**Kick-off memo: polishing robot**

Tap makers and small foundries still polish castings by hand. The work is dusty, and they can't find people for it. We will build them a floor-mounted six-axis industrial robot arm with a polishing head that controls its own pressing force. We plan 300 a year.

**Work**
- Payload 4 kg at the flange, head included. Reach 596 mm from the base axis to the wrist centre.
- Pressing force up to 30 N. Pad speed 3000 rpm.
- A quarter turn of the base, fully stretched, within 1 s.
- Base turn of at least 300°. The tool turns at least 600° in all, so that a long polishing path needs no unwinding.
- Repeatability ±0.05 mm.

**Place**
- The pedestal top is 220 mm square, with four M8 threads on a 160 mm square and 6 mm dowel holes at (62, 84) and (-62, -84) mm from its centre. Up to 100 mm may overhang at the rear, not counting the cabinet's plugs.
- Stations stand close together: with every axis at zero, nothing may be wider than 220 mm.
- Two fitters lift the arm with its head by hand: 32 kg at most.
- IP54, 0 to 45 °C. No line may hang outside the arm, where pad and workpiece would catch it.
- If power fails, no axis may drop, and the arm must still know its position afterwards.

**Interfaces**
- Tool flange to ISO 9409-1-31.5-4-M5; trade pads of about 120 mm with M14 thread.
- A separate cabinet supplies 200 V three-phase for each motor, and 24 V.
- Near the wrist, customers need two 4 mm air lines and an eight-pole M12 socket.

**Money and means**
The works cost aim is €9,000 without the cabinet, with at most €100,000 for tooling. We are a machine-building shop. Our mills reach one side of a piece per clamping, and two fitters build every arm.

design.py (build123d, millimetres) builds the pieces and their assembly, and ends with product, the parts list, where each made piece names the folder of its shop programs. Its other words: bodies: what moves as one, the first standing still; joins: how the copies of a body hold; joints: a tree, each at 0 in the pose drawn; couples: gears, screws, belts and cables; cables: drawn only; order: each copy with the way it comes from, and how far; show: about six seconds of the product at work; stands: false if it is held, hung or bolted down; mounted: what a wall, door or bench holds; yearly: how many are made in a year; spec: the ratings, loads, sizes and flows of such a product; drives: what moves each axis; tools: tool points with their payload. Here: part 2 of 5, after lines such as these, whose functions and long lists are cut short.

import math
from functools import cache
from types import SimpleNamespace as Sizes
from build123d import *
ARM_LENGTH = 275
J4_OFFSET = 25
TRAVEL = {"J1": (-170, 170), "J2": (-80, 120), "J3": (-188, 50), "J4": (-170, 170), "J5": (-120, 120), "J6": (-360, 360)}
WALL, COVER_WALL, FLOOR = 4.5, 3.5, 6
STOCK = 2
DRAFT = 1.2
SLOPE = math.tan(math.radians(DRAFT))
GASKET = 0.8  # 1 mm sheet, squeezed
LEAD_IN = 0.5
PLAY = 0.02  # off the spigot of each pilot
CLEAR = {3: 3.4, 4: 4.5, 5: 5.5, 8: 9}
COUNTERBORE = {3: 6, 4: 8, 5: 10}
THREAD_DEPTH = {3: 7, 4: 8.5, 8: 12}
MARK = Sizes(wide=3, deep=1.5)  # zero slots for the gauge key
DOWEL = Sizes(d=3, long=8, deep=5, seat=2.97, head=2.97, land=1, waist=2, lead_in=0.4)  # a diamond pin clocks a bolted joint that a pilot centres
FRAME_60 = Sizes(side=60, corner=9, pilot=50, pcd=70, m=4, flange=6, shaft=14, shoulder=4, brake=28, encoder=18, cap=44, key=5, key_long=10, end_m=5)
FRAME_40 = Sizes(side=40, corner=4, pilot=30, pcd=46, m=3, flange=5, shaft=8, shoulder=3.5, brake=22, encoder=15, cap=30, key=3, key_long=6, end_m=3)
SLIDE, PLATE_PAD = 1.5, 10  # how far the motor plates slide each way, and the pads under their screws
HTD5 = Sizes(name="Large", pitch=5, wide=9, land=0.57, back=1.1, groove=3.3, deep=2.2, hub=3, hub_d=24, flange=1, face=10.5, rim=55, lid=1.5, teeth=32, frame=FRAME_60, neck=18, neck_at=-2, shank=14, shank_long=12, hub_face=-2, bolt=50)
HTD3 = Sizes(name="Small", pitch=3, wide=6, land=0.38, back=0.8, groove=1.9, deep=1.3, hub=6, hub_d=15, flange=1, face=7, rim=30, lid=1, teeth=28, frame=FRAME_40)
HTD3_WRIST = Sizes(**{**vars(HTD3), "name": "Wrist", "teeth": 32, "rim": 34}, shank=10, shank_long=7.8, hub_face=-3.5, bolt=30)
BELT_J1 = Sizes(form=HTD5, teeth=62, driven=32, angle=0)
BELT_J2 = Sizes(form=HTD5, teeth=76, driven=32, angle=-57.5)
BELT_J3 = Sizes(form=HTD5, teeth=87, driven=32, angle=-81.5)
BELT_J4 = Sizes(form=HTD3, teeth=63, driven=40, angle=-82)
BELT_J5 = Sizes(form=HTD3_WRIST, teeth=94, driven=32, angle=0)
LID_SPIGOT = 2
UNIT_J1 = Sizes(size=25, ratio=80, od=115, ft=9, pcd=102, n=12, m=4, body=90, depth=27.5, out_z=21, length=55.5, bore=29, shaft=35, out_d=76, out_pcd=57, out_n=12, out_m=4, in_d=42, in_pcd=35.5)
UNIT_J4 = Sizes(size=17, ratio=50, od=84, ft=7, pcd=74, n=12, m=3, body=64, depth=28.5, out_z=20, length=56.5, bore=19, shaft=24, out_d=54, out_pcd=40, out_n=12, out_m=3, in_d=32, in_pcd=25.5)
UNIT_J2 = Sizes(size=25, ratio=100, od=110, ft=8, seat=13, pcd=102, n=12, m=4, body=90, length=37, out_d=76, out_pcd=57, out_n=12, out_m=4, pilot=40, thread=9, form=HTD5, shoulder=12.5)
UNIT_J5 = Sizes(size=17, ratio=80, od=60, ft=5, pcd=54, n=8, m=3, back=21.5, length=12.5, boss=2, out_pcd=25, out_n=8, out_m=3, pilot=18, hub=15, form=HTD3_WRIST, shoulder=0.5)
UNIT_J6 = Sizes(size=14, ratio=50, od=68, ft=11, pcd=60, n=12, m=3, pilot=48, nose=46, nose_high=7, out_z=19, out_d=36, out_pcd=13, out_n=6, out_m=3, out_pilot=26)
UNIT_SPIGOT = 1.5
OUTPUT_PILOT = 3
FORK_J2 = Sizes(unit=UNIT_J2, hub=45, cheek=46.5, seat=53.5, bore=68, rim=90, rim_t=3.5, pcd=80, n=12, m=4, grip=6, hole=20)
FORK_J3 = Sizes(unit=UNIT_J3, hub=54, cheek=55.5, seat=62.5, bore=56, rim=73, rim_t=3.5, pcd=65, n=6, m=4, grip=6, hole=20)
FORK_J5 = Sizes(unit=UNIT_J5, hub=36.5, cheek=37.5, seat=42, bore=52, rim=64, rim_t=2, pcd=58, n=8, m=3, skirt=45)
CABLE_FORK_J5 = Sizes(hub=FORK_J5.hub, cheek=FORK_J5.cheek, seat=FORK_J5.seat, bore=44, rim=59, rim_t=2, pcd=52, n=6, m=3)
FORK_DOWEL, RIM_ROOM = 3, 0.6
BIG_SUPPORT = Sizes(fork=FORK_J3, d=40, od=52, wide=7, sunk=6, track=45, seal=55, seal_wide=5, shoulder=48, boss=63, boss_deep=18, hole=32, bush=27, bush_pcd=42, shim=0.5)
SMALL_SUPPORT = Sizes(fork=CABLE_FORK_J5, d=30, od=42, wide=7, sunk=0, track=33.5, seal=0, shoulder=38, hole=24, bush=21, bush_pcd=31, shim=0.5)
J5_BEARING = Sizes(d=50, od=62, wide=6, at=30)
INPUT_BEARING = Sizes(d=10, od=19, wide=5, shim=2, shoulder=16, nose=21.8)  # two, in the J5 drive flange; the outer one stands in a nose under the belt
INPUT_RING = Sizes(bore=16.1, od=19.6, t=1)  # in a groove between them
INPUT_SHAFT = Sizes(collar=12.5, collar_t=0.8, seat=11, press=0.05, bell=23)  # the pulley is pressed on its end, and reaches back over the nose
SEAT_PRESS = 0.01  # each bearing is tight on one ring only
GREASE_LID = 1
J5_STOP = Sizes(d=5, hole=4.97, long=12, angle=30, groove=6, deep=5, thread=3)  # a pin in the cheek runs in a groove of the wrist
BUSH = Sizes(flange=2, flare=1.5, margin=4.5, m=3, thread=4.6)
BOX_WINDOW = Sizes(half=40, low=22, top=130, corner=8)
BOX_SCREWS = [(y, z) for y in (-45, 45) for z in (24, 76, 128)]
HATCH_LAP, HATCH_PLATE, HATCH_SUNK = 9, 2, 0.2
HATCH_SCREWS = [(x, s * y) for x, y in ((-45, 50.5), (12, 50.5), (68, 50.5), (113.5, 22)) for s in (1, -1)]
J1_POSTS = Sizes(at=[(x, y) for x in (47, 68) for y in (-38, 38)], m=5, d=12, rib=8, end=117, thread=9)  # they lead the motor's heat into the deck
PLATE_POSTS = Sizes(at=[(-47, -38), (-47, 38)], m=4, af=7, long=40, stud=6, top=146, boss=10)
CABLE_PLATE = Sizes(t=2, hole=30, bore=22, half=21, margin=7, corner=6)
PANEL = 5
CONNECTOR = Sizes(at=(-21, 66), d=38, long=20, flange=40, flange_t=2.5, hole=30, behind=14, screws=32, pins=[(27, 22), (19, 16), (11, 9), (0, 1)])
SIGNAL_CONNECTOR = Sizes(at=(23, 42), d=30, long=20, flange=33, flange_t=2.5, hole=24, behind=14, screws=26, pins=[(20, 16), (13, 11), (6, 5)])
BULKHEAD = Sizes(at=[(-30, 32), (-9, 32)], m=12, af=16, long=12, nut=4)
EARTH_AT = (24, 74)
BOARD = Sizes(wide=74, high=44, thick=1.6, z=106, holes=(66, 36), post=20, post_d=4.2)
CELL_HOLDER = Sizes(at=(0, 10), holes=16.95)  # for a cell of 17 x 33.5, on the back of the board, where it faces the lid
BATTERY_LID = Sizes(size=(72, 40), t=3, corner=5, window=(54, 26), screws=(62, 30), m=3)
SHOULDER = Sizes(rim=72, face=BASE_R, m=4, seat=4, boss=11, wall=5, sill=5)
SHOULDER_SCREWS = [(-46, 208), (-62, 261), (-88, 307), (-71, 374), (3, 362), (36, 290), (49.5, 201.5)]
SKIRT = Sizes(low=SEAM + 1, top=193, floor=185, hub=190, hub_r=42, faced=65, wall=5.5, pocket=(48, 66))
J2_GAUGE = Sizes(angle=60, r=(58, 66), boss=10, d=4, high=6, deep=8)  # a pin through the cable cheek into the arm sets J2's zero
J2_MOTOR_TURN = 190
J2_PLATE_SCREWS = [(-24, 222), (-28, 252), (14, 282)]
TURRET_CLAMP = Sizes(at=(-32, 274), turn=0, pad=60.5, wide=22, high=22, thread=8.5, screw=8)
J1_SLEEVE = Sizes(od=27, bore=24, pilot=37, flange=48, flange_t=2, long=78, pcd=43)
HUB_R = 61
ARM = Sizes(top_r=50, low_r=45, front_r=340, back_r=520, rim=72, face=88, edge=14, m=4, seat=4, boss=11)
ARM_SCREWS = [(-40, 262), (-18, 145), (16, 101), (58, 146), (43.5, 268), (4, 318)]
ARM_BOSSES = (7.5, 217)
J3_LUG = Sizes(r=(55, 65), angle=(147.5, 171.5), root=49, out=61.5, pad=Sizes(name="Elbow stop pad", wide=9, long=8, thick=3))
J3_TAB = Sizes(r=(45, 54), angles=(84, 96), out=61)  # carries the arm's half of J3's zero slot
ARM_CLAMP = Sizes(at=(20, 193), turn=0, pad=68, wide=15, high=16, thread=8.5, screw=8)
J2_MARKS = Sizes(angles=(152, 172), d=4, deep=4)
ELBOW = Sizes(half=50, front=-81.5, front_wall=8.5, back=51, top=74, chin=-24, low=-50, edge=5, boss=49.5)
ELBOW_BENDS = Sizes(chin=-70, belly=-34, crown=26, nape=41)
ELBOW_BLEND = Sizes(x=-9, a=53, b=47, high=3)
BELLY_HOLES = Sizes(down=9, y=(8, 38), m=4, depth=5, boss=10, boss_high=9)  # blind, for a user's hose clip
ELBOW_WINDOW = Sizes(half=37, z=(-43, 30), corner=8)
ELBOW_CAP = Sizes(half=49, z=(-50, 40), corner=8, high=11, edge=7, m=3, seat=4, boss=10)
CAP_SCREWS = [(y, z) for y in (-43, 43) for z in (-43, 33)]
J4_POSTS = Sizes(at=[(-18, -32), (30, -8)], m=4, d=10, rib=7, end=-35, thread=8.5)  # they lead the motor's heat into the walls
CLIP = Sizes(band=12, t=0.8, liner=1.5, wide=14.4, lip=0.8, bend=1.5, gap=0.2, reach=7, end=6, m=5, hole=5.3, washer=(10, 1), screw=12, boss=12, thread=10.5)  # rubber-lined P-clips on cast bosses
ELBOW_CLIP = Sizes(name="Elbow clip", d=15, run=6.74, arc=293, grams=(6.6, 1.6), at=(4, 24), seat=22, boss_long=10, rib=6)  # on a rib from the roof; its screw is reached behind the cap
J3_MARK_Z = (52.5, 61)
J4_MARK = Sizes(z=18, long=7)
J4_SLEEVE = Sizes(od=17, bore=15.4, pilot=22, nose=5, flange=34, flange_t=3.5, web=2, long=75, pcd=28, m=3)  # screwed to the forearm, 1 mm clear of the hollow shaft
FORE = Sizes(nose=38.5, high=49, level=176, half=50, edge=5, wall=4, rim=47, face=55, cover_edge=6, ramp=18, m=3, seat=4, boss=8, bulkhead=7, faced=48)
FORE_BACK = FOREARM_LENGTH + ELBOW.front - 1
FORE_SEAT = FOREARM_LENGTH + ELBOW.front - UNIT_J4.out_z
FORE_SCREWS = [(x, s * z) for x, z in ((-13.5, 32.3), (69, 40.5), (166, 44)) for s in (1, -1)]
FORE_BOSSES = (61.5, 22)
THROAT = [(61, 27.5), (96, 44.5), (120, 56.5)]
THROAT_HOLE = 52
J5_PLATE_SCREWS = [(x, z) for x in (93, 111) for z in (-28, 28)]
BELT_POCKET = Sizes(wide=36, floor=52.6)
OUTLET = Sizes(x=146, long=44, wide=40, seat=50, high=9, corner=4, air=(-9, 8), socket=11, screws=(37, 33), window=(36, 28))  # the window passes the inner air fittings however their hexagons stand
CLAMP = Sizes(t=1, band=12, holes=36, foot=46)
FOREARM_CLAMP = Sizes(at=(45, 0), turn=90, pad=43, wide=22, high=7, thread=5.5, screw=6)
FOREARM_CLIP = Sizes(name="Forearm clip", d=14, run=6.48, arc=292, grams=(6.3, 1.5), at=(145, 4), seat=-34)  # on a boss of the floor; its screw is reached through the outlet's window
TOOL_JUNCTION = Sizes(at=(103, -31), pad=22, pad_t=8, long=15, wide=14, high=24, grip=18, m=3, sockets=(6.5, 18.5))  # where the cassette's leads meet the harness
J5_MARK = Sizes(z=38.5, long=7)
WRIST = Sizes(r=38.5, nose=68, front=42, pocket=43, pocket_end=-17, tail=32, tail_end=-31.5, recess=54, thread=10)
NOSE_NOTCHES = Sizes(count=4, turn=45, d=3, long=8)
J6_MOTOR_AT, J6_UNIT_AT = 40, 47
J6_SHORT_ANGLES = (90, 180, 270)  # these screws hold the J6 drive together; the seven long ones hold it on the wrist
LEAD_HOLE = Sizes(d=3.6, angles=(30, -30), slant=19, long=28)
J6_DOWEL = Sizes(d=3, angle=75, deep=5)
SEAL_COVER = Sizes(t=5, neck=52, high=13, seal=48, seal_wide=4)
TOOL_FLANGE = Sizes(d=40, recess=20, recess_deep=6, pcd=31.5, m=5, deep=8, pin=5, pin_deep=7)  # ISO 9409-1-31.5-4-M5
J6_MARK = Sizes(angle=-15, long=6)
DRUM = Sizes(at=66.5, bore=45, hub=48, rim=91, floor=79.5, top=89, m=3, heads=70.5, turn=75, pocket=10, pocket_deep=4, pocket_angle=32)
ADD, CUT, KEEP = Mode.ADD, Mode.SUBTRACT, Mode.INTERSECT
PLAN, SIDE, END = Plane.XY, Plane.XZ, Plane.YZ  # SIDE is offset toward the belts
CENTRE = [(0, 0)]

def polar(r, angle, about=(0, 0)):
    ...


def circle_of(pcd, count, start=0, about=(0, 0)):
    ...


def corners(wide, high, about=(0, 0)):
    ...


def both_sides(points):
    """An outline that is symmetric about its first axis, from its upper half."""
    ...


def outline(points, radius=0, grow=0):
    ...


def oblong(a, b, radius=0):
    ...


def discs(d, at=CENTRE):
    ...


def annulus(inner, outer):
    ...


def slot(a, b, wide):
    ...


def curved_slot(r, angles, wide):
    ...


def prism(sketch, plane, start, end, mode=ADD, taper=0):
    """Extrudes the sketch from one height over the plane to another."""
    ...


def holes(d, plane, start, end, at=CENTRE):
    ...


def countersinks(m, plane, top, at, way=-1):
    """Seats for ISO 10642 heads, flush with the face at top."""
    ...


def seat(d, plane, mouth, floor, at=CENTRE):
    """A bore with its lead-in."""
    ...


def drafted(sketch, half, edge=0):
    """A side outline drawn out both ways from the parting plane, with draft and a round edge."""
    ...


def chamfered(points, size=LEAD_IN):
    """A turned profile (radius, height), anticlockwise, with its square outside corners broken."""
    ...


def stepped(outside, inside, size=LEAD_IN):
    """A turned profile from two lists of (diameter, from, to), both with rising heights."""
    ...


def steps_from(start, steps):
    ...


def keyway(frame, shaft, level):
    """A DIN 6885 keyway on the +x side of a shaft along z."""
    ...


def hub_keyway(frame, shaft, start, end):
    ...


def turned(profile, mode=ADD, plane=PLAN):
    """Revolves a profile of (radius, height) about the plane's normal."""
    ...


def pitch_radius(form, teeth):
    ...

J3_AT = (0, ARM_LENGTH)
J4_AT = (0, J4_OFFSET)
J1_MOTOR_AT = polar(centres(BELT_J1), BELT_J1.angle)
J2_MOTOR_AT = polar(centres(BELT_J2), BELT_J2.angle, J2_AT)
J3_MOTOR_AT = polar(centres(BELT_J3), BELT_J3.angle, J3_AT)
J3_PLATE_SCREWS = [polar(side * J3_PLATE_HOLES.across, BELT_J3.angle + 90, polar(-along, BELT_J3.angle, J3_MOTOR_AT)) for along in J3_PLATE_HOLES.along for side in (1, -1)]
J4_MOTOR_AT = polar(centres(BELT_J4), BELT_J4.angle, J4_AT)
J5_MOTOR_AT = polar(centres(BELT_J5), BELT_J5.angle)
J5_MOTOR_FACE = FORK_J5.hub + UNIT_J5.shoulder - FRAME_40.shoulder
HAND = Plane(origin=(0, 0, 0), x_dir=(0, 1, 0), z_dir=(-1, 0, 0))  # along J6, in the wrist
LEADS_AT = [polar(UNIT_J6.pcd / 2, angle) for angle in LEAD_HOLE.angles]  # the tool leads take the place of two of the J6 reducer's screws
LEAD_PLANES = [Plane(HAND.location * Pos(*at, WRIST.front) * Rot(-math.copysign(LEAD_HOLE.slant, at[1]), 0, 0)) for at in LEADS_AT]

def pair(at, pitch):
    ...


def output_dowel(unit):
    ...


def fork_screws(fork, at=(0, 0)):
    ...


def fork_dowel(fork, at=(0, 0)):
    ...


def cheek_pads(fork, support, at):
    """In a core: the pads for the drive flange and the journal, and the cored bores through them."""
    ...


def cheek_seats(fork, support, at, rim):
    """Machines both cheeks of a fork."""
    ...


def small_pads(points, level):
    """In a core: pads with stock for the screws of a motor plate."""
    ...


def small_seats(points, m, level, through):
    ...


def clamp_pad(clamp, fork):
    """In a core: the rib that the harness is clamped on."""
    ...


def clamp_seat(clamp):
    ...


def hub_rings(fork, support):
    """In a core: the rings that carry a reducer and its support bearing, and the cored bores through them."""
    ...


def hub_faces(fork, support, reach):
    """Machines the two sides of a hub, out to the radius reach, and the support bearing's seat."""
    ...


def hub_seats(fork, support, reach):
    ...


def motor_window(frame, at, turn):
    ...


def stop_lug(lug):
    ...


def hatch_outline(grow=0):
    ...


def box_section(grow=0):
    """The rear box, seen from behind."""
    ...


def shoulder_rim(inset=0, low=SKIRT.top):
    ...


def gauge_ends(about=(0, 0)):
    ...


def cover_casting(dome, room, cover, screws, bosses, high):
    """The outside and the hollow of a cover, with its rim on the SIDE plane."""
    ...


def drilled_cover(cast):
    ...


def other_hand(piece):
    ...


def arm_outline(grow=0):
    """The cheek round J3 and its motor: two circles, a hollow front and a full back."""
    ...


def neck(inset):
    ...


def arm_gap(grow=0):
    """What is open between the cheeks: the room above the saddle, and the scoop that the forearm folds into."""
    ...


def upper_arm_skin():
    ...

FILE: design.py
@cache
def upper_arm_room():
    fork = FORK_J3
    with BuildPart() as web:
        prism(oblong((-60, 90), (80, 200)), SIDE, fork.cheek, fork.cheek + FLOOR)
        prism(motor_window(FRAME_60, J3_MOTOR_AT, BELT_J3.angle), SIDE, 0, ARM.rim, CUT)
    with BuildPart() as room:
        prism(arm_outline(-WALL + 0.5), SIDE, -ARM.rim - 2, ARM.rim + 2)
        add(neck(WALL))
        prism(discs(2 * (HUB_R - WALL)), SIDE, WALL - FORK_J2.hub, FORK_J2.hub - WALL)
        add(arm_gap(WALL - 0.5), mode=CUT)
        add(web.part, mode=CUT)
        hub_rings(FORK_J2, BIG_SUPPORT)
        for side in (1, -1):
            prism(discs(ARM.boss, ARM_SCREWS), SIDE, side * (fork.cheek + 1), side * (ARM.rim + 3), CUT)
        cheek_pads(fork, BIG_SUPPORT, J3_AT)
        small_pads(J3_PLATE_SCREWS, fork.seat)
        clamp_pad(ARM_CLAMP, fork)
    return room.part


J2_MARK_AT = [polar(HUB_R, angle) for angle in J2_MARKS.angles]
ARM_MARK = [(0, ARM_LENGTH + z) for z in J3_MARK_Z]


def make_upper_arm():
    fork, face = FORK_J3, ARM.rim - GASKET
    with BuildPart() as arm:
        add(upper_arm_skin())
        add(arm_gap(), mode=CUT)
        add(upper_arm_room(), mode=CUT)
        hub_seats(FORK_J2, BIG_SUPPORT, HUB_R + 1)
        holes(J2_MARKS.d, SIDE, FORK_J2.hub, FORK_J2.hub - J2_MARKS.deep, J2_MARK_AT)
        for side in (1, -1):
            prism(oblong((-70, 90), (80, 340)), SIDE, side * face, side * ARM.face, CUT)
            holes(ARM.m, SIDE, side * face, side * (face - THREAD_DEPTH[ARM.m]), ARM_SCREWS)
        cheek_seats(fork, BIG_SUPPORT, J3_AT, face)
        small_seats(J3_PLATE_SCREWS, 4, fork.seat, fork.cheek)
        clamp_seat(ARM_CLAMP)
        holes(J2_GAUGE.d, SIDE, -FORK_J2.hub, J2_GAUGE.deep - FORK_J2.hub, gauge_ends()[1:])
        prism(slot(*ARM_MARK, MARK.wide), SIDE, fork.cheek, J3_TAB.out, CUT)
    return arm.part


def lid(sketch, high, edge):
    with BuildPart() as part:
        prism(sketch, SIDE, 0, high, taper=DRAFT)
        fillet(part.faces().sort_by(Axis.Y)[0].edges(), edge)
    return part.part


@cache
def arm_cover_casting():
    high = ARM.face - ARM.rim
    room = lid(arm_outline(-COVER_WALL - 0.5), high - COVER_WALL, ARM.edge - COVER_WALL)
    return cover_casting(lid(arm_outline(), high, ARM.edge), room, ARM, ARM_SCREWS, ARM_BOSSES, high)


@cache
def make_arm_belt_cover():
    return drilled_cover(arm_cover_casting())


def make_arm_cable_cover():
    return other_hand(make_arm_belt_cover())


# ---------------------------------------------------------------- Elbow
BELLY_SLOPE = Vector(ELBOW_BENDS.belly - ELBOW_BENDS.chin, 0, ELBOW.low - ELBOW.chin).normalized()
BELLY = Plane(origin=(ELBOW_BENDS.chin, 0, ELBOW.chin), x_dir=BELLY_SLOPE, z_dir=BELLY_SLOPE.cross(Vector(0, 1, 0)))  # its z points into the housing
BELLY_HOLES_AT = [(BELLY_HOLES.down, y) for y in BELLY_HOLES.y]


def elbow_points(front, back):
    bend = ELBOW_BENDS
    return [(front, ELBOW.chin), (bend.chin, ELBOW.chin), (bend.belly, ELBOW.low), (back, ELBOW.low), (back, bend.nape - (back - ELBOW.back) * 1.3), (bend.crown, ELBOW.top), (front, ELBOW.top)]


@cache
def elbow_skin():
    with BuildSketch() as profile:
        add(outline(elbow_points(ELBOW.front - STOCK, ELBOW.back + STOCK), grow=ELBOW.half * SLOPE))
        fillet([v for v in profile.vertices() if ELBOW.front < v.X < ELBOW.back], 14)
    with BuildPart() as elbow:
        prism(profile.sketch, SIDE, 0, ELBOW.half, taper=DRAFT)
        fillet([e for e in elbow.faces().sort_by(Axis.Y)[0].edges() if ELBOW.front < e.center().X < ELBOW.back], ELBOW.edge)
        prism(discs(2 * ELBOW.boss + 0.6), SIDE, ELBOW.half - 2 * ELBOW.edge, FORK_J3.hub + STOCK, taper=DRAFT)
        with BuildSketch(SIDE.offset(ELBOW.half - 0.5)):
            with Locations((ELBOW_BLEND.x, 0)):
                Ellipse(ELBOW_BLEND.a, ELBOW_BLEND.b - 2)
        with BuildSketch(SIDE.offset(ELBOW.half + ELBOW_BLEND.high)):
            Ellipse(ELBOW_BLEND.b + 1, ELBOW_BLEND.b - 3)
        loft()
        mirror(about=SIDE)
        stop_lug(J3_LUG)
    return elbow.part


@cache
def elbow_room():
    inner = ELBOW.half - WALL
    with BuildPart() as room:
        prism(outline(elbow_points(ELBOW.front + ELBOW.front_wall - WALL, ELBOW.back - 1), 3, -WALL), SIDE, -inner, inner)
        fillet(room.edges().filter_by(lambda e: abs(e.center().Y) > inner - 0.1), 2.5)
        prism(oblong((-ELBOW_WINDOW.half, ELBOW_WINDOW.half), ELBOW_WINDOW.z, ELBOW_WINDOW.corner), END, ELBOW.back - 12, ELBOW.back + 5)
        prism(discs(ELBOW_CAP.boss, CAP_SCREWS), END, ELBOW.back - 12, ELBOW.back, CUT)
        prism(discs(J4_POSTS.d, J4_POSTS.at), END, ELBOW.front, J4_POSTS.end + STOCK - 0.5, CUT)
        for at, wall in zip(J4_POSTS.at, [(J4_POSTS.at[0][0], ELBOW.low), (ELBOW.half, J4_POSTS.at[1][1])]):
            prism(slot(at, wall, J4_POSTS.rib), END, ELBOW.front, J4_POSTS.end - STOCK, CUT)
        prism(discs(BELLY_HOLES.boss, BELLY_HOLES_AT), BELLY, 0, BELLY_HOLES.boss_high, CUT)
        clip = ELBOW_CLIP
        prism(discs(CLIP.boss, [clip.at]) + slot(clip.at, (clip.at[0], ELBOW.top), clip.rib), END, clip.seat - clip.boss_long, clip.seat, CUT)
        hub_rings(FORK_J3, BIG_SUPPORT)
        prism(discs(UNIT_J4.body - 2 * STOCK, [J4_AT]), END, ELBOW.front - 5, ELBOW.front + ELBOW.front_wall + 1)
    return room.part


ELBOW_MARKS = [[(0, z) for z in J3_MARK_Z], [(ELBOW.front + x, J4_OFFSET + J4_MARK.z) for x in (-5, J4_MARK.long - MARK.wide / 2)]]


def make_elbow_housing():
    with BuildPart() as elbow:
        add(elbow_skin())
        add(elbow_room(), mode=CUT)
        split(bisect_by=END.offset(ELBOW.front), keep=Keep.TOP)
        split(bisect_by=END.offset(ELBOW.back), keep=Keep.BOTTOM)
        hub_seats(FORK_J3, BIG_SUPPORT, ELBOW.boss + 1)
        inner = ELBOW.front + ELBOW.front_wall
        seat(UNIT_J4.body, END, ELBOW.front, inner, [J4_AT])
        holes(UNIT_J4.m, END, ELBOW.front, inner, circle_of(UNIT_J4.pcd, UNIT_J4.n, 0, J4_AT))
        holes(J4_POSTS.d + 1, END, J4_POSTS.end, J4_POSTS.end + STOCK, J4_POSTS.at)
        holes(J4_POSTS.m, END, J4_POSTS.end, J4_POSTS.end - J4_POSTS.thread, J4_POSTS.at)
        holes(CLIP.m, END, ELBOW_CLIP.seat, ELBOW_CLIP.seat - ELBOW_CLIP.boss_long, [ELBOW_CLIP.at])
        holes(ELBOW_CAP.m, END, ELBOW.back, ELBOW.back - THREAD_DEPTH[ELBOW_CAP.m], CAP_SCREWS)
        holes(BELLY_HOLES.m, BELLY, -STOCK, BELLY_HOLES.depth, BELLY_HOLES_AT)
        for ends in ELBOW_MARKS:
            prism(slot(*ends, MARK.wide), SIDE, ELBOW.half - MARK.deep, FORK_J3.hub, CUT)
    return elbow.part


def cap_outline(grow=0):
    return oblong((-ELBOW_CAP.half - grow, ELBOW_CAP.half + grow), (ELBOW_CAP.z[0] - grow, ELBOW_CAP.z[1] + grow), ELBOW_CAP.corner + grow)


@cache
def elbow_cap_casting():
    cap = ELBOW_CAP
    room = lid(cap_outline(-COVER_WALL), cap.high - COVER_WALL, cap.edge - COVER_WALL)
    return cover_casting(lid(cap_outline(), cap.high, cap.edge), room, cap, CAP_SCREWS, None, cap.high)


def make_elbow_cap():
    return drilled_cover(elbow_cap_casting())


# ---------------------------------------------------------------- Forearm and its covers
def forearm_outline(back, grow=0):
    """A round nose, and one long arc each side that levels out at the elbow end."""
    radius = (FORE.level ** 2 + FORE.high ** 2 - FORE.nose ** 2) / (2 * (FORE.high - FORE.nose))
    centre = Vector(FORE.level, FORE.high - radius)
    start = centre - centre.normalized() * (radius + grow)
    arc = [(start.X, start.Y), *((x, centre.Y + math.sqrt((radius + grow) ** 2 - (x - centre.X) ** 2)) for x in (back / 2, back))]
    with BuildSketch() as profile:
        with BuildLine():
            ThreePointArc(*arc)
            ThreePointArc(*((x, -z) for x, z in arc))
            ThreePointArc(arc[0], (-FORE.nose - grow, 0), (arc[0][0], -arc[0][1]))
            Line(arc[2], (back, -arc[2][1]))
        make_face()
    return profile.sketch


def forearm_gap(grow=0):
    half = FORK_J5.cheek + (COVER_WALL if grow else 0)
    with BuildPart() as gap:
        add(drafted(outline([*both_sides(THROAT[::-1]), (-55, -THROAT[-1][1]), (-55, THROAT[-1][1])], grow=grow), half))
        prism(discs(THROAT_HOLE + 6), END, THROAT[0][0] - 2, THROAT[0][0] + grow)
    return gap.part


@cache
def forearm_skin():
    with BuildPart() as forearm:
        prism(forearm_outline(FORE_BACK + STOCK + 1, FORE.rim * SLOPE), SIDE, 0, FORE.half, taper=DRAFT)
        fillet([e for e in forearm.faces().sort_by(Axis.Y)[0].edges() if e.geom_type != GeomType.LINE], FORE.edge)
        mirror(about=SIDE)
        add(drafted(oblong((OUTLET.x - OUTLET.long / 2, OUTLET.x + OUTLET.long / 2), (FORE.high - 4, OUTLET.seat + STOCK)), OUTLET.wide / 2))
    return forearm.part


@cache
def forearm_room():
    fork, (front, back) = FORK_J5, (J5_PLATE_SCREWS[0][0] - 6, J5_PLATE_SCREWS[-1][0] + 6)
    with BuildPart() as room:
        prism(forearm_outline(FORE_SEAT - FORE.bulkhead, -FORE.wall + 0.5), SIDE, -FORE.half - 1, FORE.half + 1)
        add(forearm_gap(FORE.wall), mode=CUT)
        for side in (1, -1):
            prism(discs(FORE.boss + 1, FORE_SCREWS), SIDE, side * (fork.cheek - 2), side * (FORE.half + 2), CUT)
            prism(oblong((front, back), (side * (FRAME_40.side / 2 + 3), side * FORE.high)), SIDE, J5_MOTOR_FACE - 7, J5_MOTOR_FACE - 1, CUT)
        cheek_pads(fork, SMALL_SUPPORT, (0, 0))
        small_pads(J5_PLATE_SCREWS, J5_MOTOR_FACE)
        clamp_pad(FOREARM_CLAMP, fork)
        prism(discs(CLIP.boss, [FOREARM_CLIP.at]), PLAN, -FORE.high, FOREARM_CLIP.seat, CUT)
        prism(slot(TOOL_JUNCTION.at, (TOOL_JUNCTION.at[0], -FORE.high), PLATE_PAD), SIDE, TOOL_JUNCTION.pad_t - TOOL_JUNCTION.pad, -TOOL_JUNCTION.pad, CUT)
        prism(discs(THROAT_HOLE), END, THROAT[0][0] - 1, THROAT[0][0] + FORE.wall + 1)
        prism(discs(FORE.faced - 1), END, FORE_SEAT - FORE.bulkhead - STOCK + 0.5, FORE_SEAT, CUT)
        prism(discs(J4_SLEEVE.pilot - 2 * STOCK), END, FORE_SEAT - FORE.bulkhead - STOCK, FORE_BACK)
        prism(discs(UNIT_J4.out_d - 2 * STOCK), END, FORE_SEAT + STOCK, FORE_BACK)
        prism(discs(UNIT_J4.body - 2), END, FORE_SEAT + OUTPUT_PILOT + STOCK, FORE_BACK)
        prism(discs(UNIT_J4.od - 2), END, FORE_SEAT + 6, FORE_BACK + 5)
    return room.part


SLEEVE_SHOULDER = FORE_SEAT - FORE.bulkhead + J4_SLEEVE.web
J4_SLEEVE_SCREWS = circle_of(J4_SLEEVE.pcd, 3, 15)
FOREARM_DOWEL = [(y, -z) for y, z in output_dowel(UNIT_J4)]
J5_STOP_AT = [polar(CABLE_FORK_J5.pcd / 2, J5_STOP.angle)]
OUTLET_SCREWS = corners(*OUTLET.screws, (OUTLET.x, 0))
FOREARM_MARK = [(FORE_BACK + x, J4_MARK.z) for x in (MARK.wide / 2 - J4_MARK.long, 5)]
CHEEK_MARK = [(0, -FORK_J5.cheek + u) for u in (1, MARK.wide / 2 - J5_MARK.long)]
WRIST_MARK = [(0, J5_MARK.z + z) for z in (0, 4)]


def outlet_window(at=(OUTLET.x, 0)):
    return outline(corners(*OUTLET.window, at), 5)


def make_forearm():
    fork, face = FORK_J5, FORE.rim - GASKET
    with BuildPart() as forearm:
        add(forearm_skin())
        add(forearm_gap(), mode=CUT)
        add(forearm_room(), mode=CUT)
        split(bisect_by=END.offset(FORE_BACK), keep=Keep.BOTTOM)
        seat(UNIT_J4.od + 3, END, FORE_BACK, FORE_SEAT + 4.5)
        holes(UNIT_J4.body + 3, END, FORE_BACK, FORE_SEAT + OUTPUT_PILOT)
        seat(UNIT_J4.out_d + PLAY, END, FORE_SEAT + OUTPUT_PILOT, FORE_SEAT)
        holes(DOWEL.seat, END, FORE_SEAT, FORE_SEAT - DOWEL.deep, FOREARM_DOWEL)
        holes(J4_SLEEVE.flange + 0.4, END, FORE_BACK, SLEEVE_SHOULDER)
        holes(J4_SLEEVE.pilot, END, FORE_BACK, FORE_SEAT - FORE.bulkhead)
        holes(CLEAR[J4_SLEEVE.m], END, SLEEVE_SHOULDER, FORE_SEAT - FORE.bulkhead, J4_SLEEVE_SCREWS)
        holes(FORE.faced, END, FORE_SEAT - FORE.bulkhead, FORE_SEAT - FORE.bulkhead - STOCK)
        holes(CLEAR[UNIT_J4.out_m], END, FORE_SEAT, FORE_SEAT - FORE.bulkhead, circle_of(UNIT_J4.out_pcd, UNIT_J4.out_n))
        for side in (1, -1):
            prism(oblong((-50, FORE.level + 0.5), (-60, 60)), SIDE, side * face, side * FORE.face, CUT)
            holes(FORE.m, SIDE, side * face, side * (face - THREAD_DEPTH[FORE.m] + 1), FORE_SCREWS)
        cheek_seats(fork, SMALL_SUPPORT, (0, 0), face)
        holes(J5_STOP.hole, SIDE, -fork.seat, -fork.cheek, J5_STOP_AT)
        small_seats(J5_PLATE_SCREWS, 3, J5_MOTOR_FACE, J5_MOTOR_FACE - 7)
        clamp_seat(FOREARM_CLAMP)
        holes(CLIP.m, PLAN, FOREARM_CLIP.seat, FOREARM_CLIP.seat - CLIP.thread, [FOREARM_CLIP.at])
        holes(TOOL_JUNCTION.m, SIDE, -TOOL_JUNCTION.pad, TOOL_JUNCTION.pad_t - TOOL_JUNCTION.pad, [TOOL_JUNCTION.at])
        prism(slot(*CHEEK_MARK, MARK.wide), PLAN, J5_MARK.z - MARK.deep, FORE.high, CUT)
        prism(oblong((OUTLET.x - OUTLET.long, OUTLET.x + OUTLET.long), (-OUTLET.wide, OUTLET.wide)), PLAN, OUTLET.seat, OUTLET.seat + 5, CUT)
        prism(outlet_window(), PLAN, FORE.high - 8, OUTLET.seat, CUT)
        holes(3, PLAN, OUTLET.seat, FORE.high - 6, OUTLET_SCREWS)
        prism(slot(*FOREARM_MARK, MARK.wide), SIDE, FORE.half - MARK.deep, FORE.half + 1, CUT)
    return forearm.part


@cache
def forearm_cover_casting():
    high, end = FORE.face - FORE.rim, FORE.level
    with BuildPart() as dome:
        prism(forearm_outline(end), SIDE, 0, high, taper=DRAFT)
        fillet([e for e in dome.faces().sort_by(Axis.Y)[0].edges() if e.geom_type != GeomType.LINE], FORE.cover_edge)
        prism(outline([(end - 2 * FORE.ramp, -2 * high + COVER_WALL), (end, -COVER_WALL), (end + 1, -COVER_WALL), (end + 1, -2 * high)]), PLAN, -60, 60, CUT)
    room = lid(forearm_outline(end - FORE.ramp, -COVER_WALL), high - COVER_WALL, FORE.cover_edge - COVER_WALL)
    return cover_casting(dome.part, room, FORE, FORE_SCREWS, FORE_BOSSES, high)


def belt_pocket():
    return slot((0, 0), polar(SLIDE, BELT_J5.angle, J5_MOTOR_AT), BELT_POCKET.wide)


def make_forearm_belt_cover():
    with BuildPart() as cover:
        add(drilled_cover(forearm_cover_casting()))
        prism(belt_pocket(), SIDE, 0, BELT_POCKET.floor - FORE.rim, CUT)
    return cover.part


def make_forearm_cable_cover():
    return other_hand(drilled_cover(forearm_cover_casting()))


# ---------------------------------------------------------------- Wrist
J6_SHORT_SCREWS = [polar(UNIT_J6.pcd / 2, angle) for angle in J6_SHORT_ANGLES]
J6_LONG_SCREWS = [at for at in circle_of(UNIT_J6.pcd, UNIT_J6.n) if min(math.dist(at, taken) for taken in J6_SHORT_SCREWS + LEADS_AT) > 1]
J5_SPLINE_HOLES = circle_of(UNIT_J5.pcd, UNIT_J5.n, 180 / UNIT_J5.n)
J5_SPLINE_SCREWS = [(x, z) for x, z in J5_SPLINE_HOLES if x > 0 or abs(z) > WRIST.pocket / 2]  # two holes lie over the J6 motor
J5_LEDGE = UNIT_J5.back - GREASE_LID
J5_GROOVE = [J5_STOP.angle - end for end in TRAVEL["J5"]]
J6_DOWEL_AT = [polar(UNIT_J6.pcd / 2, J6_DOWEL.angle)]
NOSE_NOTCH_ENDS = list(zip(*(circle_of(WRIST.nose + grow, NOSE_NOTCHES.count, NOSE_NOTCHES.turn) for grow in (4, 0))))


@cache
def wrist_skin():
    with BuildPart() as wrist:
        prism(discs(WRIST.nose), HAND, 0, WRIST.front + 4)
        add(drafted(oblong((-WRIST.front - STOCK - 0.5, 1), (-40, 40)), FORK_J5.hub), mode=KEEP)
        add(drafted(discs(2 * WRIST.r + 1), FORK_J5.hub + STOCK))
    return wrist.part


@cache
def wrist_room():
    half, out = WRIST.pocket / 2, FORK_J5.hub + STOCK + 1
    with BuildPart() as room:
        prism(outline(corners(WRIST.pocket, WRIST.pocket), 5), HAND, WRIST.pocket_end, WRIST.front + 5)
        prism(discs(WRIST.tail), HAND, WRIST.tail_end, WRIST.pocket_end)
        prism(discs(UNIT_J5.od - 2 * STOCK), SIDE, J5_LEDGE + STOCK, out)
        prism(discs(UNIT_J5.od - 2 * STOCK) & oblong((-WRIST.front, -WRIST.pocket_end), (-half, half)), SIDE, half - 5, J5_LEDGE + STOCK)
        prism(discs(SMALL_SUPPORT.shoulder), SIDE, 2 - half, -out)
    return room.part


def make_wrist_housing():
    hub = FORK_J5.hub
    with BuildPart() as wrist:
        add(wrist_skin())
        add(wrist_room(), mode=CUT)
        split(bisect_by=HAND.offset(WRIST.front), keep=Keep.BOTTOM)
        hub_faces(FORK_J5, SMALL_SUPPORT, WRIST.r + 2)
        seat(J5_BEARING.od - SEAT_PRESS, SIDE, hub, J5_BEARING.at)
        holes(UNIT_J5.od + PLAY, SIDE, hub, J5_LEDGE)
        holes(UNIT_J5.m, SIDE, J5_LEDGE, J5_LEDGE - THREAD_DEPTH[UNIT_J5.m], J5_SPLINE_SCREWS)
        prism(curved_slot(CABLE_FORK_J5.pcd / 2, J5_GROOVE[::-1], J5_STOP.groove), SIDE, -hub, J5_STOP.deep - hub, CUT)
        prism(slot(*WRIST_MARK, MARK.wide), SIDE, hub, hub - J5_MARK.long, CUT)
        holes(WRIST.recess, HAND, WRIST.front, J6_MOTOR_AT - 0.5)
        holes(UNIT_J6.m, HAND, WRIST.front, WRIST.front - WRIST.thread, J6_LONG_SCREWS)
        holes(DOWEL.seat, HAND, WRIST.front, WRIST.front - J6_DOWEL.deep, J6_DOWEL_AT)
        for ends in NOSE_NOTCH_ENDS:
            prism(slot(*ends, NOSE_NOTCHES.d), HAND, WRIST.front, WRIST.front - NOSE_NOTCHES.long, CUT)
        for plane in LEAD_PLANES:
            holes(LEAD_HOLE.d, plane, 1, -LEAD_HOLE.long)
    return wrist.part

# ---------------------------------------------------------------- Flanges, journals, bushes and sleeves of the joints
def drive_flange_profile(fork):
    """From the reducer's output face outward."""
    thick, top = fork.seat - fork.hub, fork.seat - fork.hub + fork.rim_t
    outside = [(fork.unit.pilot - PLAY, -UNIT_SPIGOT, 0), (fork.bore - PLAY, 0, thick), (fork.rim, thick, top)]
    return stepped(outside, [(fork.hole, -UNIT_SPIGOT, thick), (fork.unit.pilot, thick, top)])


def drive_flange(fork):
    unit, top = fork.unit, fork.seat - fork.hub + fork.rim_t
    with BuildPart() as flange:
        turned(drive_flange_profile(fork))
        holes(CLEAR[unit.out_m], PLAN, 0, top, circle_of(unit.out_pcd, unit.out_n))
        holes(COUNTERBORE[unit.out_m], PLAN, fork.grip, top, circle_of(unit.out_pcd, unit.out_n))
        holes(CLEAR[fork.m], PLAN, top - fork.rim_t, top, fork_screws(fork))
        holes(FORK_DOWEL, PLAN, top - fork.rim_t, top, fork_dowel(fork))
    return flange.part


def make_j2_drive_flange():
    return drive_flange(FORK_J2)


def make_j3_drive_flange():
    return drive_flange(FORK_J3)


J5_CUP_FLOOR = UNIT_J5.back + UNIT_J5.length
INPUT_BEARINGS_AT = [FORK_J5.seat - INPUT_BEARING.wide - INPUT_BEARING.shim, FORK_J5.seat]
INPUT_RING_AT, INPUT_NOSE_END = (level + INPUT_BEARING.wide for level in INPUT_BEARINGS_AT)
INPUT_GROOVE_END = INPUT_RING_AT + INPUT_RING.t + 0.05
INPUT_SEAT = INPUT_BEARING.od + PLAY
PULLEY_ROOM = HTD3_WRIST.rim + 2


def j5_flange_profile():
    """Its skirt carries the wrist's bearing round the flexspline, its bore the two input bearings; z is the distance from the middle plane."""
    fork = FORK_J5
    outside = [(J5_BEARING.d - PLAY, J5_BEARING.at + J5_BEARING.wide), (fork.bore - PLAY, fork.seat), (fork.rim, fork.seat + fork.rim_t), (INPUT_BEARING.nose, INPUT_NOSE_END)]
    inside = [(fork.skirt, J5_CUP_FLOOR - UNIT_SPIGOT), (INPUT_BEARING.shoulder, INPUT_BEARINGS_AT[0]), (INPUT_SEAT, INPUT_NOSE_END)]
    return stepped(steps_from(J5_BEARING.at, outside), steps_from(J5_BEARING.at, inside), 0.2)


def make_j5_drive_flange():
    fork, unit = FORK_J5, UNIT_J5
    with BuildPart() as flange:
        turned(j5_flange_profile())
        holes(INPUT_RING.od, PLAN, INPUT_RING_AT, INPUT_GROOVE_END)
        prism(annulus(INPUT_BEARING.nose, PULLEY_ROOM), PLAN, fork.seat, fork.seat + fork.rim_t, CUT)
        prism(annulus(unit.pilot - PLAY, fork.skirt), PLAN, J5_BEARING.at, J5_CUP_FLOOR, CUT)
        holes(unit.out_m, PLAN, J5_CUP_FLOOR, fork.seat, circle_of(unit.out_pcd, unit.out_n))
        holes(CLEAR[fork.m], PLAN, fork.seat, fork.seat + fork.rim_t, fork_screws(fork))
        holes(FORK_DOWEL, PLAN, fork.seat, fork.seat + fork.rim_t, fork_dowel(fork))
    return flange.part


def make_j5_grease_lid():
    """Lies under the circular spline, and keeps the gear's grease from the J6 motor."""
    with BuildPart() as lid:
        prism(discs(UNIT_J5.od - 0.4), PLAN, 0, GREASE_LID)
        for x, z in J5_SPLINE_SCREWS:
            prism(slot((x, z), (1.2 * x, 1.2 * z), CLEAR[UNIT_J5.m]), PLAN, 0, GREASE_LID, CUT)
    return lid.part


def journal_profile(support):
    """From the cheek's outer seat inward; the bearing sits on the end."""
    fork = support.fork
    cheek, shoulder = fork.cheek - fork.seat, fork.hub - support.sunk + support.shim - fork.seat
    end = shoulder - support.shim - support.wide
    outside = [(support.d - PLAY, end, shoulder), (support.track, shoulder, cheek), (fork.bore - PLAY, cheek, 0), (fork.rim, 0, fork.rim_t)]
    return stepped(outside, [(support.hole, end, fork.rim_t)])


def bush_screws(support):
    return circle_of(support.bush_pcd, 2)


def jacking_screws(support):
    return circle_of(support.fork.pcd, 2, 90)


JOURNAL_STOP_AT = [(x, -z) for x, z in J5_STOP_AT]


def journal(support):
    fork = support.fork
    with BuildPart() as part:
        turned(journal_profile(support))
        holes(CLEAR[fork.m], PLAN, 0, fork.rim_t, fork_screws(fork))
        holes(fork.m, PLAN, 0, fork.rim_t, jacking_screws(support))
        holes(BUSH.m, PLAN, fork.rim_t, fork.rim_t - BUSH.thread, bush_screws(support))
        if support is SMALL_SUPPORT:
            holes(J5_STOP.d, PLAN, 0, fork.rim_t, JOURNAL_STOP_AT)
    return part.part


@cache
def make_support_journal():
    return journal(BIG_SUPPORT)


def make_wrist_journal():
    return journal(SMALL_SUPPORT)


def bush_profile(support):
    """Lines the journal; z = 0 lies on the journal's rim."""
    long = support.fork.rim_t - min(z for _, z in journal_profile(support))
    outside, bore = stepped([(support.hole - 0.15, -long, 0), (support.bush_pcd + 2 * BUSH.margin, 0, BUSH.flange)], [], 0), support.bush / 2
    return chamfered([*outside, (bore + BUSH.flare, BUSH.flange), (bore, BUSH.flange - BUSH.flare), (bore, -long)])


def bush(support):
    with BuildPart() as part:
        turned(bush_profile(support))
        holes(CLEAR[BUSH.m], PLAN, 0, BUSH.flange, bush_screws(support))
        countersinks(BUSH.m, PLAN, BUSH.flange, bush_screws(support))
    return part.part


def plain_turned(profile):
    with BuildPart() as part:
        turned(profile)
    return part.part


@cache
def make_cable_bush():
    return bush(BIG_SUPPORT)


def make_wrist_cable_bush():
    return bush(SMALL_SUPPORT)


def sleeve_profile(sleeve, head):
    """Lines the hollow J1 reducer, and flares out inside the steps of its head; z = 0 lies under the flange."""
    bore, top = sleeve.bore / 2, head[-1][2]
    points = [(d / 2, z) for d, a, b in [(sleeve.od, top - sleeve.long, head[0][1]), *head] for z in (a, b)]
    return chamfered([*points, (bore + 4, top), (bore + 1.2, top - 3), (bore, top - 7), (bore, top - sleeve.long)], 0.4)


J1_SLEEVE_PROFILE = sleeve_profile(J1_SLEEVE, [(J1_SLEEVE.pilot - 0.15, -5, 0), (J1_SLEEVE.flange, 0, J1_SLEEVE.flange_t)])
J1_SLEEVE_SCREWS = circle_of(J1_SLEEVE.pcd, 2, 75)


def make_j1_cable_sleeve():
    with BuildPart() as sleeve:
        turned(J1_SLEEVE_PROFILE)
        holes(CLEAR[3], PLAN, 0, J1_SLEEVE.flange_t, J1_SLEEVE_SCREWS)
    return sleeve.part


def j4_sleeve_profile():
    """A thin tube with a flared nose, which centres it in the forearm's bulkhead; z = 0 is the face of its flange."""
    size, bore, end = J4_SLEEVE, J4_SLEEVE.bore / 2, J4_SLEEVE.long - J4_SLEEVE.nose
    outside = stepped(steps_from(-size.nose, [(size.pilot - 0.05, 0), (size.flange, size.flange_t), (size.od, end)]), [], 0)
    return chamfered([*outside, (bore, end), (bore, 1), (bore + 0.7, 2.2 - size.nose), (bore + 2.2, -size.nose)], 0.2)


def make_j4_cable_sleeve():
    with BuildPart() as sleeve:
        turned(j4_sleeve_profile())
        holes(J4_SLEEVE.m, PLAN, 0, J4_SLEEVE.flange_t, J4_SLEEVE_SCREWS)
    return sleeve.part


# ---------------------------------------------------------------- Pulleys
def tip_radius(form, teeth):
    return round(pitch_radius(form, teeth) - form.land, 2)


def teeth_start(form):
    return form.hub + form.flange


def pulley_long(form):
    return teeth_start(form) + form.face


def groove_centre(form, teeth):
    return tip_radius(form, teeth) - form.deep + form.groove / 2


def grooves(form, teeth, start):
    """Round-bottomed grooves for an HTD belt."""
    inner = groove_centre(form, teeth)
    with BuildSketch() as sketch:
        with PolarLocations(inner + form.groove / 2, teeth):
            SlotCenterToCenter(form.groove, form.groove)
    prism(sketch.sketch, PLAN, start, start + form.face, CUT)


def pulley_profile(form):
    top = pulley_long(form)
    outside = [(form.hub_d, 0, form.hub), (form.rim, form.hub, teeth_start(form)), (2 * tip_radius(form, form.teeth), teeth_start(form), top)]
    return stepped(outside, [(form.frame.shaft, 0, top)], 0.3)


def pulley(form):
    frame = form.frame
    with BuildPart() as wheel:
        turned(pulley_profile(form))
        grooves(form, form.teeth, teeth_start(form))
        hub_keyway(frame, frame.shaft, 0, pulley_long(form))
    return wheel.part


@cache
def make_large_motor_pulley():
    return pulley(HTD5)


def make_small_motor_pulley():
    return pulley(HTD3)


def make_wrist_motor_pulley():
    return pulley(HTD3_WRIST)


def shank_key_at(form):
    return form.hub_face - form.shank_long / 2


def reducer_pulley_profile(unit):
    """Its shank goes through the drive flange into the wave generator; z = 0 is the side of the hub."""
    form, end = unit.form, unit.form.hub_face - unit.form.shank_long
    flange, top = unit.shoulder + form.hub, unit.shoulder + pulley_long(form)
    outside = [(form.shank - PLAY, form.neck_at), (form.neck, flange), (form.rim, flange + form.flange), (2 * tip_radius(form, form.teeth), top)]
    return stepped(steps_from(end, outside), steps_from(end, [(CLEAR[form.frame.end_m], top - LID_SPIGOT - 0.2), (form.frame.shaft, top)]), 0.3)


@cache
def make_large_reducer_pulley():
    unit = UNIT_J2
    with BuildPart() as wheel:
        turned(reducer_pulley_profile(unit))
        grooves(unit.form, unit.form.teeth, unit.shoulder + teeth_start(unit.form))
        keyway(unit.form.frame, unit.form.shank, shank_key_at(unit.form))
    return wheel.part


INPUT_COLLAR_AT = INPUT_NOSE_END - FORK_J5.hub
BELL_FLOOR = INPUT_COLLAR_AT + INPUT_SHAFT.collar_t
BELL_RIM, BELL_TEETH, BELL_TOP = (UNIT_J5.shoulder + level for level in (HTD3_WRIST.hub, teeth_start(HTD3_WRIST), pulley_long(HTD3_WRIST)))
BELL_PROFILE = stepped(
    steps_from(BELL_RIM, [(HTD3_WRIST.rim, BELL_TEETH), (2 * tip_radius(HTD3_WRIST, HTD3_WRIST.teeth), BELL_TOP)]),
    steps_from(BELL_RIM, [(INPUT_SHAFT.bell, BELL_FLOOR), (INPUT_SHAFT.seat, BELL_TOP)]), 0.2)


def make_small_reducer_pulley():
    """A bell round the outer input bearing of J5, so that the belt pulls close to it; z = 0 is the side of the hub."""
    with BuildPart() as wheel:
        turned(BELL_PROFILE)
        grooves(HTD3_WRIST, HTD3_WRIST.teeth, BELL_TEETH)
    return wheel.part


def input_shaft_profile():
    """Its bolt clamps pulley, collar, inner rings and spacers against the wave generator."""
    form, size, end, top = HTD3_WRIST, INPUT_SHAFT, HTD3_WRIST.hub_face - HTD3_WRIST.shank_long, BELL_TOP - 0.2
    outside = [(form.shank - PLAY / 2, INPUT_COLLAR_AT), (size.collar, BELL_FLOOR), (size.seat + size.press, top)]
    return stepped(steps_from(end, outside), steps_from(end, [(CLEAR[form.frame.end_m], top - LID_SPIGOT), (form.frame.shaft, top)]), 0.2)


def make_j5_input_shaft():
    with BuildPart() as shaft:
        turned(input_shaft_profile())
        keyway(HTD3_WRIST.frame, HTD3_WRIST.shank, shank_key_at(HTD3_WRIST))
    return shaft.part


def retainer_profile(form):
    """Holds a pulley on its shaft, and is the belt's outer flange."""
    spigot, rim, hole = form.frame.shaft / 2 - 0.05, form.rim / 2, CLEAR[form.frame.end_m] / 2
    return [(spigot - 0.3, -LID_SPIGOT), (spigot, 0.3 - LID_SPIGOT), (spigot, 0), (rim - 0.3, 0), (rim, 0.3), (rim, form.lid), (hole, form.lid), (hole, -LID_SPIGOT)]


def retainer(form):
    with BuildPart() as lid:
        turned(retainer_profile(form))
        countersinks(form.frame.end_m, PLAN, form.lid, CENTRE)
    return lid.part


@cache
def make_large_retainer():
    return retainer(HTD5)


def make_small_retainer():
    return retainer(HTD3)


@cache
def make_wrist_retainer():
    return retainer(HTD3_WRIST)


J1_PULLEY = Sizes(belt=BELT_J1, unit=UNIT_J1, recess=5)
J4_PULLEY = Sizes(belt=BELT_J4, unit=UNIT_J4, recess=1.5)


def hollow_pulley_profile(wheel):
    """Centred on the input end of a hollow reducer."""
    form, floor = wheel.belt.form, wheel.belt.form.face - wheel.recess
    return stepped([(2 * tip_radius(form, wheel.belt.driven), 0, form.face)], [(wheel.unit.bore, 0, floor), (wheel.unit.in_d + PLAY, floor, form.face)], 0.3)


def hollow_pulley(wheel):
    with BuildPart() as part:
        turned(hollow_pulley_profile(wheel))
        grooves(wheel.belt.form, wheel.belt.driven, 0)
        holes(CLEAR[3], PLAN, 0, wheel.belt.form.face - wheel.recess, circle_of(wheel.unit.in_pcd, 6))
    return part.part


def make_j1_hollow_pulley():
    return hollow_pulley(J1_PULLEY)


def make_j4_hollow_pulley():
    return hollow_pulley(J4_PULLEY)


# ---------------------------------------------------------------- Motor plates, about the motor's axis
def from_point(points, origin):
    return [(a - origin[0], b - origin[1]) for a, b in points]


J1_PLATE = Sizes(frame=FRAME_60, t=5, turn=0, slide=BELT_J1.angle, m=J1_POSTS.m, slots=from_point(J1_POSTS.at, J1_MOTOR_AT))
J2_PLATE = Sizes(frame=FRAME_60, t=4, turn=J2_MOTOR_TURN, slide=BELT_J2.angle, m=4, slots=from_point(J2_PLATE_SCREWS, J2_MOTOR_AT))
J3_PLATE = Sizes(frame=FRAME_60, t=4, turn=BELT_J3.angle, slide=BELT_J3.angle, m=4, slots=from_point(J3_PLATE_SCREWS, J3_MOTOR_AT))
J4_PLATE = Sizes(frame=FRAME_40, t=5, turn=0, slide=BELT_J4.angle, m=J4_POSTS.m, slots=from_point(J4_POSTS.at, J4_MOTOR_AT), relief=((-40, -21.5), (-7.5, 30)))
J5_PLATE = Sizes(frame=FRAME_40, t=3, turn=0, slide=BELT_J5.angle, m=3, slots=from_point(J5_PLATE_SCREWS, J5_MOTOR_AT))


def motor_screws(frame, turn=0):
    return circle_of(frame.pcd, 4, 45 + turn)


def tension_slots(plate):
    return [(polar(-SLIDE, plate.slide, at), polar(SLIDE, plate.slide, at)) for at in plate.slots]


def hull(points):
    """The corners of the convex outline round the points."""
    def side(chain):
        kept = []
        for p in chain:
            while len(kept) > 1 and (Vector(kept[-1]) - Vector(kept[-2])).cross(Vector(p) - Vector(kept[-1])).Z < 1:
                kept.pop()
            kept.append(p)
        return kept[:-1]
    return side(sorted(points)) + side(sorted(points, reverse=True))


def motor_plate(plate):
    frame, margin = plate.frame, plate.m + (1.5 if plate is J4_PLATE else 2)
    square = circle_of((frame.side - 2 * margin + (2 if frame is FRAME_40 else 0)) * math.sqrt(2), 4, 45 + plate.turn)
    with BuildSketch() as blank:
        add(outline(hull([*square, *(end for ends in tension_slots(plate) for end in ends)])))
        offset(amount=margin)
        if plate is J4_PLATE:
            add(oblong(*J4_PLATE.relief, 3), mode=CUT)  # clears the J3 reducer
        for a, b in tension_slots(plate):
            add(slot(a, b, CLEAR[plate.m]), mode=CUT)
    with BuildPart() as part:
        prism(blank.sketch, PLAN, 0, plate.t)
        holes(frame.pilot + 0.2, PLAN, 0, plate.t)
        holes(frame.m, PLAN, 0, plate.t, motor_screws(frame, plate.turn))
    return part.part


def make_j1_motor_plate():
    return motor_plate(J1_PLATE)


def make_j2_motor_plate():
    return motor_plate(J2_PLATE)


def make_j3_motor_plate():
    return motor_plate(J3_PLATE)


def make_j4_motor_plate():
    return motor_plate(J4_PLATE)


def make_j5_motor_plate():
    return motor_plate(J5_PLATE)


# ---------------------------------------------------------------- Lids, gaskets and clamps
def make_bottom_plate():
    with BuildPart() as plate:
        prism(hatch_outline(HATCH_LAP - 0.3), PLAN, 0, HATCH_PLATE)
        holes(CLEAR[3], PLAN, 0, HATCH_PLATE, HATCH_SCREWS)
        countersinks(3, PLAN, 0, HATCH_SCREWS, 1)
    return plate.part


def cable_plate_outline():
    (x, y), size = PLATE_POSTS.at[1], CABLE_PLATE
    return outline(both_sides([(size.half, size.half), (x + 2 * size.margin, size.half), (x + size.margin, y + size.margin), (x - size.margin, y + size.margin)]), size.corner)


def make_base_cable_plate():
    """Holds the harness below J1, so that its twist does not reach the connectors."""
    with BuildPart() as plate:
        prism(cable_plate_outline(), PLAN, 0, CABLE_PLATE.t)
        holes(CABLE_PLATE.hole, PLAN, 0, CABLE_PLATE.t)
        holes(CLEAR[PLATE_POSTS.m], PLAN, 0, CABLE_PLATE.t, PLATE_POSTS.at)
    return plate.part


CONNECTORS = [CONNECTOR, SIGNAL_CONNECTOR]
CONNECTOR_SCREWS = [p for size in CONNECTORS for p in corners(size.screws, size.screws, size.at)]
BOARD_POSTS = corners(*BOARD.holes, (0, BOARD.z))
LID_AT = (0, BOARD.z + CELL_HOLDER.at[1])
LID_SCREWS = corners(*BATTERY_LID.screws, LID_AT)


def lid_outline(size, grow=0):
    return outline(corners(*size, LID_AT), BATTERY_LID.corner, grow)


def make_connector_plate():
    with BuildPart() as plate:
        prism(outline(box_section(), 3), PLAN, 0, PANEL)
        holes(CLEAR[4], PLAN, 0, PANEL, BOX_SCREWS)
        for size in CONNECTORS:
            holes(size.hole + 0.5, PLAN, 0, PANEL, [size.at])
        prism(lid_outline(BATTERY_LID.window), PLAN, 0, PANEL, CUT)
        holes(3, PLAN, 0, PANEL, CONNECTOR_SCREWS + LID_SCREWS)
        holes(BOARD.post_d, PLAN, 0, PANEL, BOARD_POSTS)
        holes(BULKHEAD.m + 0.3, PLAN, 0, PANEL, BULKHEAD.at)
        holes(4, PLAN, 0, PANEL, [EARTH_AT])
    return plate.part


def make_battery_lid():
    """The cell is changed behind it, with the cabinet switched on so that the turn counts stay."""
    with BuildPart() as plate:
        prism(lid_outline(BATTERY_LID.size), PLAN, 0, BATTERY_LID.t)
        holes(CLEAR[BATTERY_LID.m], PLAN, 0, BATTERY_LID.t, LID_SCREWS)
    return plate.part


def gasket_outline(outside, inside, screws, m, lobe):
    with BuildSketch() as opening:
        add(inside)
        add(discs(lobe, screws), mode=CUT)
    with BuildSketch() as sketch:
        add(outside)
        add(opening.sketch.faces().sort_by(SortBy.AREA)[-1], mode=CUT)
        add(discs(CLEAR[m], screws), mode=CUT)
    return sketch.sketch


def gasket(*shape):
    """Drawn at its free thickness of 1 mm."""
    with BuildPart() as part:
        prism(gasket_outline(*shape), PLAN, 0, 1)
    return part.part


@cache
def make_shoulder_gasket():
    with BuildSketch() as opening:
        add(shoulder_rim(SHOULDER.wall, SKIRT.top + SHOULDER.sill))
        for x, z in SHOULDER_SCREWS[:1]:
            add(slot((x, z), (x - 10, z - 10), SHOULDER.boss - 2), mode=CUT)
    return gasket(shoulder_rim(0.4, SKIRT.top + 0.5), opening.sketch, SHOULDER_SCREWS, SHOULDER.m, SHOULDER.boss)


@cache
def make_arm_gasket():
    return gasket(arm_outline(-0.4), arm_outline(-WALL), ARM_SCREWS, ARM.m, ARM.boss)


@cache
def make_forearm_gasket():
    return gasket(forearm_outline(FORE.level, -0.4), forearm_outline(FORE_SEAT - FORE.bulkhead, -FORE.wall), FORE_SCREWS, FORE.m, FORE.boss + 1)


def make_cap_gasket():
    return gasket(cap_outline(-0.4), cap_outline(-2 * WALL + 2), CAP_SCREWS, ELBOW_CAP.m, ELBOW_CAP.boss + 1)


def make_panel_gasket():
    window = oblong((-BOX_WINDOW.half, BOX_WINDOW.half), (BOX_WINDOW.low, BOX_WINDOW.top), BOX_WINDOW.corner)
    return gasket(outline(box_section(), 3, -0.4), window, BOX_SCREWS, 4, 8)


def make_battery_gasket():
    return gasket(lid_outline(BATTERY_LID.size, -0.4), lid_outline(BATTERY_LID.window), LID_SCREWS, BATTERY_LID.m, 6)


def make_bottom_gasket():
    return gasket(hatch_outline(HATCH_LAP - 0.5), hatch_outline(), HATCH_SCREWS, 3, 6)


def make_outlet_gasket():
    return gasket(outline(corners(OUTLET.long, OUTLET.wide), OUTLET.corner), outlet_window((0, 0)), corners(*OUTLET.screws), 3, 6)


def flange_gasket(size):
    return gasket(outline(corners(size.flange, size.flange), 4), discs(size.hole + 0.5), corners(size.screws, size.screws), 3, 6)


def make_connector_gasket():
    return flange_gasket(CONNECTOR)


def make_signal_gasket():
    return flange_gasket(SIGNAL_CONNECTOR)


def cable_clamp(size):
    """A saddle over the harness; its feet lie on z = 0."""
    half, top, t = size.wide / 2, size.high, CLAMP.t
    with BuildSketch() as band:
        add(outline(both_sides([(top - t, half), (0, half), (0, CLAMP.foot / 2), (t, CLAMP.foot / 2), (t, half + t), (top, half + t)])))
        for level, across, radius in ((0, half, 2 * t), (t, half + t, t), (top - t, half, t), (top, half + t, 2 * t)):
            fillet([v for v in band.vertices() if abs(v.X - level) < 1e-6 and abs(abs(v.Y) - across) < 1e-6], radius)
    with BuildPart() as clamp:
        prism(band.sketch, Plane(origin=(0, 0, 0), x_dir=(0, 0, 1), z_dir=(0, 1, 0)), -CLAMP.band / 2, CLAMP.band / 2)
        holes(CLEAR[4], PLAN, 0, t, pair((0, 0), CLAMP.holes))
    return clamp.part


def make_turret_cable_clamp():
    return cable_clamp(TURRET_CLAMP)


def make_arm_cable_clamp():
    return cable_clamp(ARM_CLAMP)


def make_forearm_cable_clamp():
    return cable_clamp(FOREARM_CLAMP)


AIR_PORTS = [(OUTLET.air[0], side * OUTLET.air[1]) for side in (1, -1)]


def make_outlet_block():
    with BuildPart() as block:
        prism(outline(corners(OUTLET.long, OUTLET.wide), OUTLET.corner), PLAN, 0, OUTLET.high)
        chamfer(block.faces().sort_by(Axis.Z)[-1].edges(), LEAD_IN)
        holes(5, PLAN, 0, OUTLET.high, AIR_PORTS)
        holes(12, PLAN, 0, OUTLET.high, [(OUTLET.socket, 0)])
        holes(CLEAR[3], PLAN, 0, OUTLET.high, corners(*OUTLET.screws))
    return block.part


def make_battery_board():
    with BuildPart() as board:
        prism(outline(corners(BOARD.wide, BOARD.high), 2), PLAN, 0, BOARD.thick)
        holes(3.2, PLAN, 0, BOARD.thick, corners(*BOARD.holes) + pair(CELL_HOLDER.at, CELL_HOLDER.holes))
    return board.part


# ---------------------------------------------------------------- J6 and the tool flange
J6_ADAPTER_LONG = J6_UNIT_AT - J6_MOTOR_AT
J6_ADAPTER_PROFILE = stepped(
    [(WRIST.recess - PLAY, 0, WRIST.front - J6_MOTOR_AT), (WRIST.nose, WRIST.front - J6_MOTOR_AT, J6_ADAPTER_LONG)],
    [(FRAME_40.pilot + PLAY, 0, J6_ADAPTER_LONG - UNIT_SPIGOT - 0.5), (UNIT_J6.pilot + PLAY, J6_ADAPTER_LONG - UNIT_SPIGOT - 0.5, J6_ADAPTER_LONG)])


def make_j6_motor_adapter():
    with BuildPart() as ring:
        turned(J6_ADAPTER_PROFILE)
        holes(FRAME_40.m, PLAN, 0, J6_ADAPTER_LONG, motor_screws(FRAME_40))
        holes(CLEAR[UNIT_J6.m], PLAN, 0, J6_ADAPTER_LONG, J6_LONG_SCREWS + LEADS_AT)
        holes(UNIT_J6.m, PLAN, 0, J6_ADAPTER_LONG, J6_SHORT_SCREWS)
        holes(J6_DOWEL.d, PLAN, 0, J6_ADAPTER_LONG, J6_DOWEL_AT)
    return ring.part


SEAL_COVER_AT = J6_UNIT_AT + UNIT_J6.ft
SEAL_AT = SEAL_COVER.high - SEAL_COVER.seal_wide
SEAL_COVER_PROFILE = stepped(
    [(UNIT_J6.od, 0, SEAL_COVER.t), (SEAL_COVER.neck, SEAL_COVER.t, SEAL_COVER.high)],
    [(UNIT_J6.nose + PLAY, 0, UNIT_J6.nose_high + 0.5), (TOOL_FLANGE.d + 2, UNIT_J6.nose_high + 0.5, SEAL_AT), (SEAL_COVER.seal, SEAL_AT, SEAL_COVER.high)])


DRUM_SCREWS = circle_of(UNIT_J6.pcd, 3, DRUM.turn)
COVER_MARK = [polar(r, J6_MARK.angle) for r in (TOOL_FLANGE.d / 2, SEAL_COVER.neck / 2 + 1)]
FLANGE_MARK = [polar(TOOL_FLANGE.d / 2 + r, J6_MARK.angle) for r in (0, 4)]
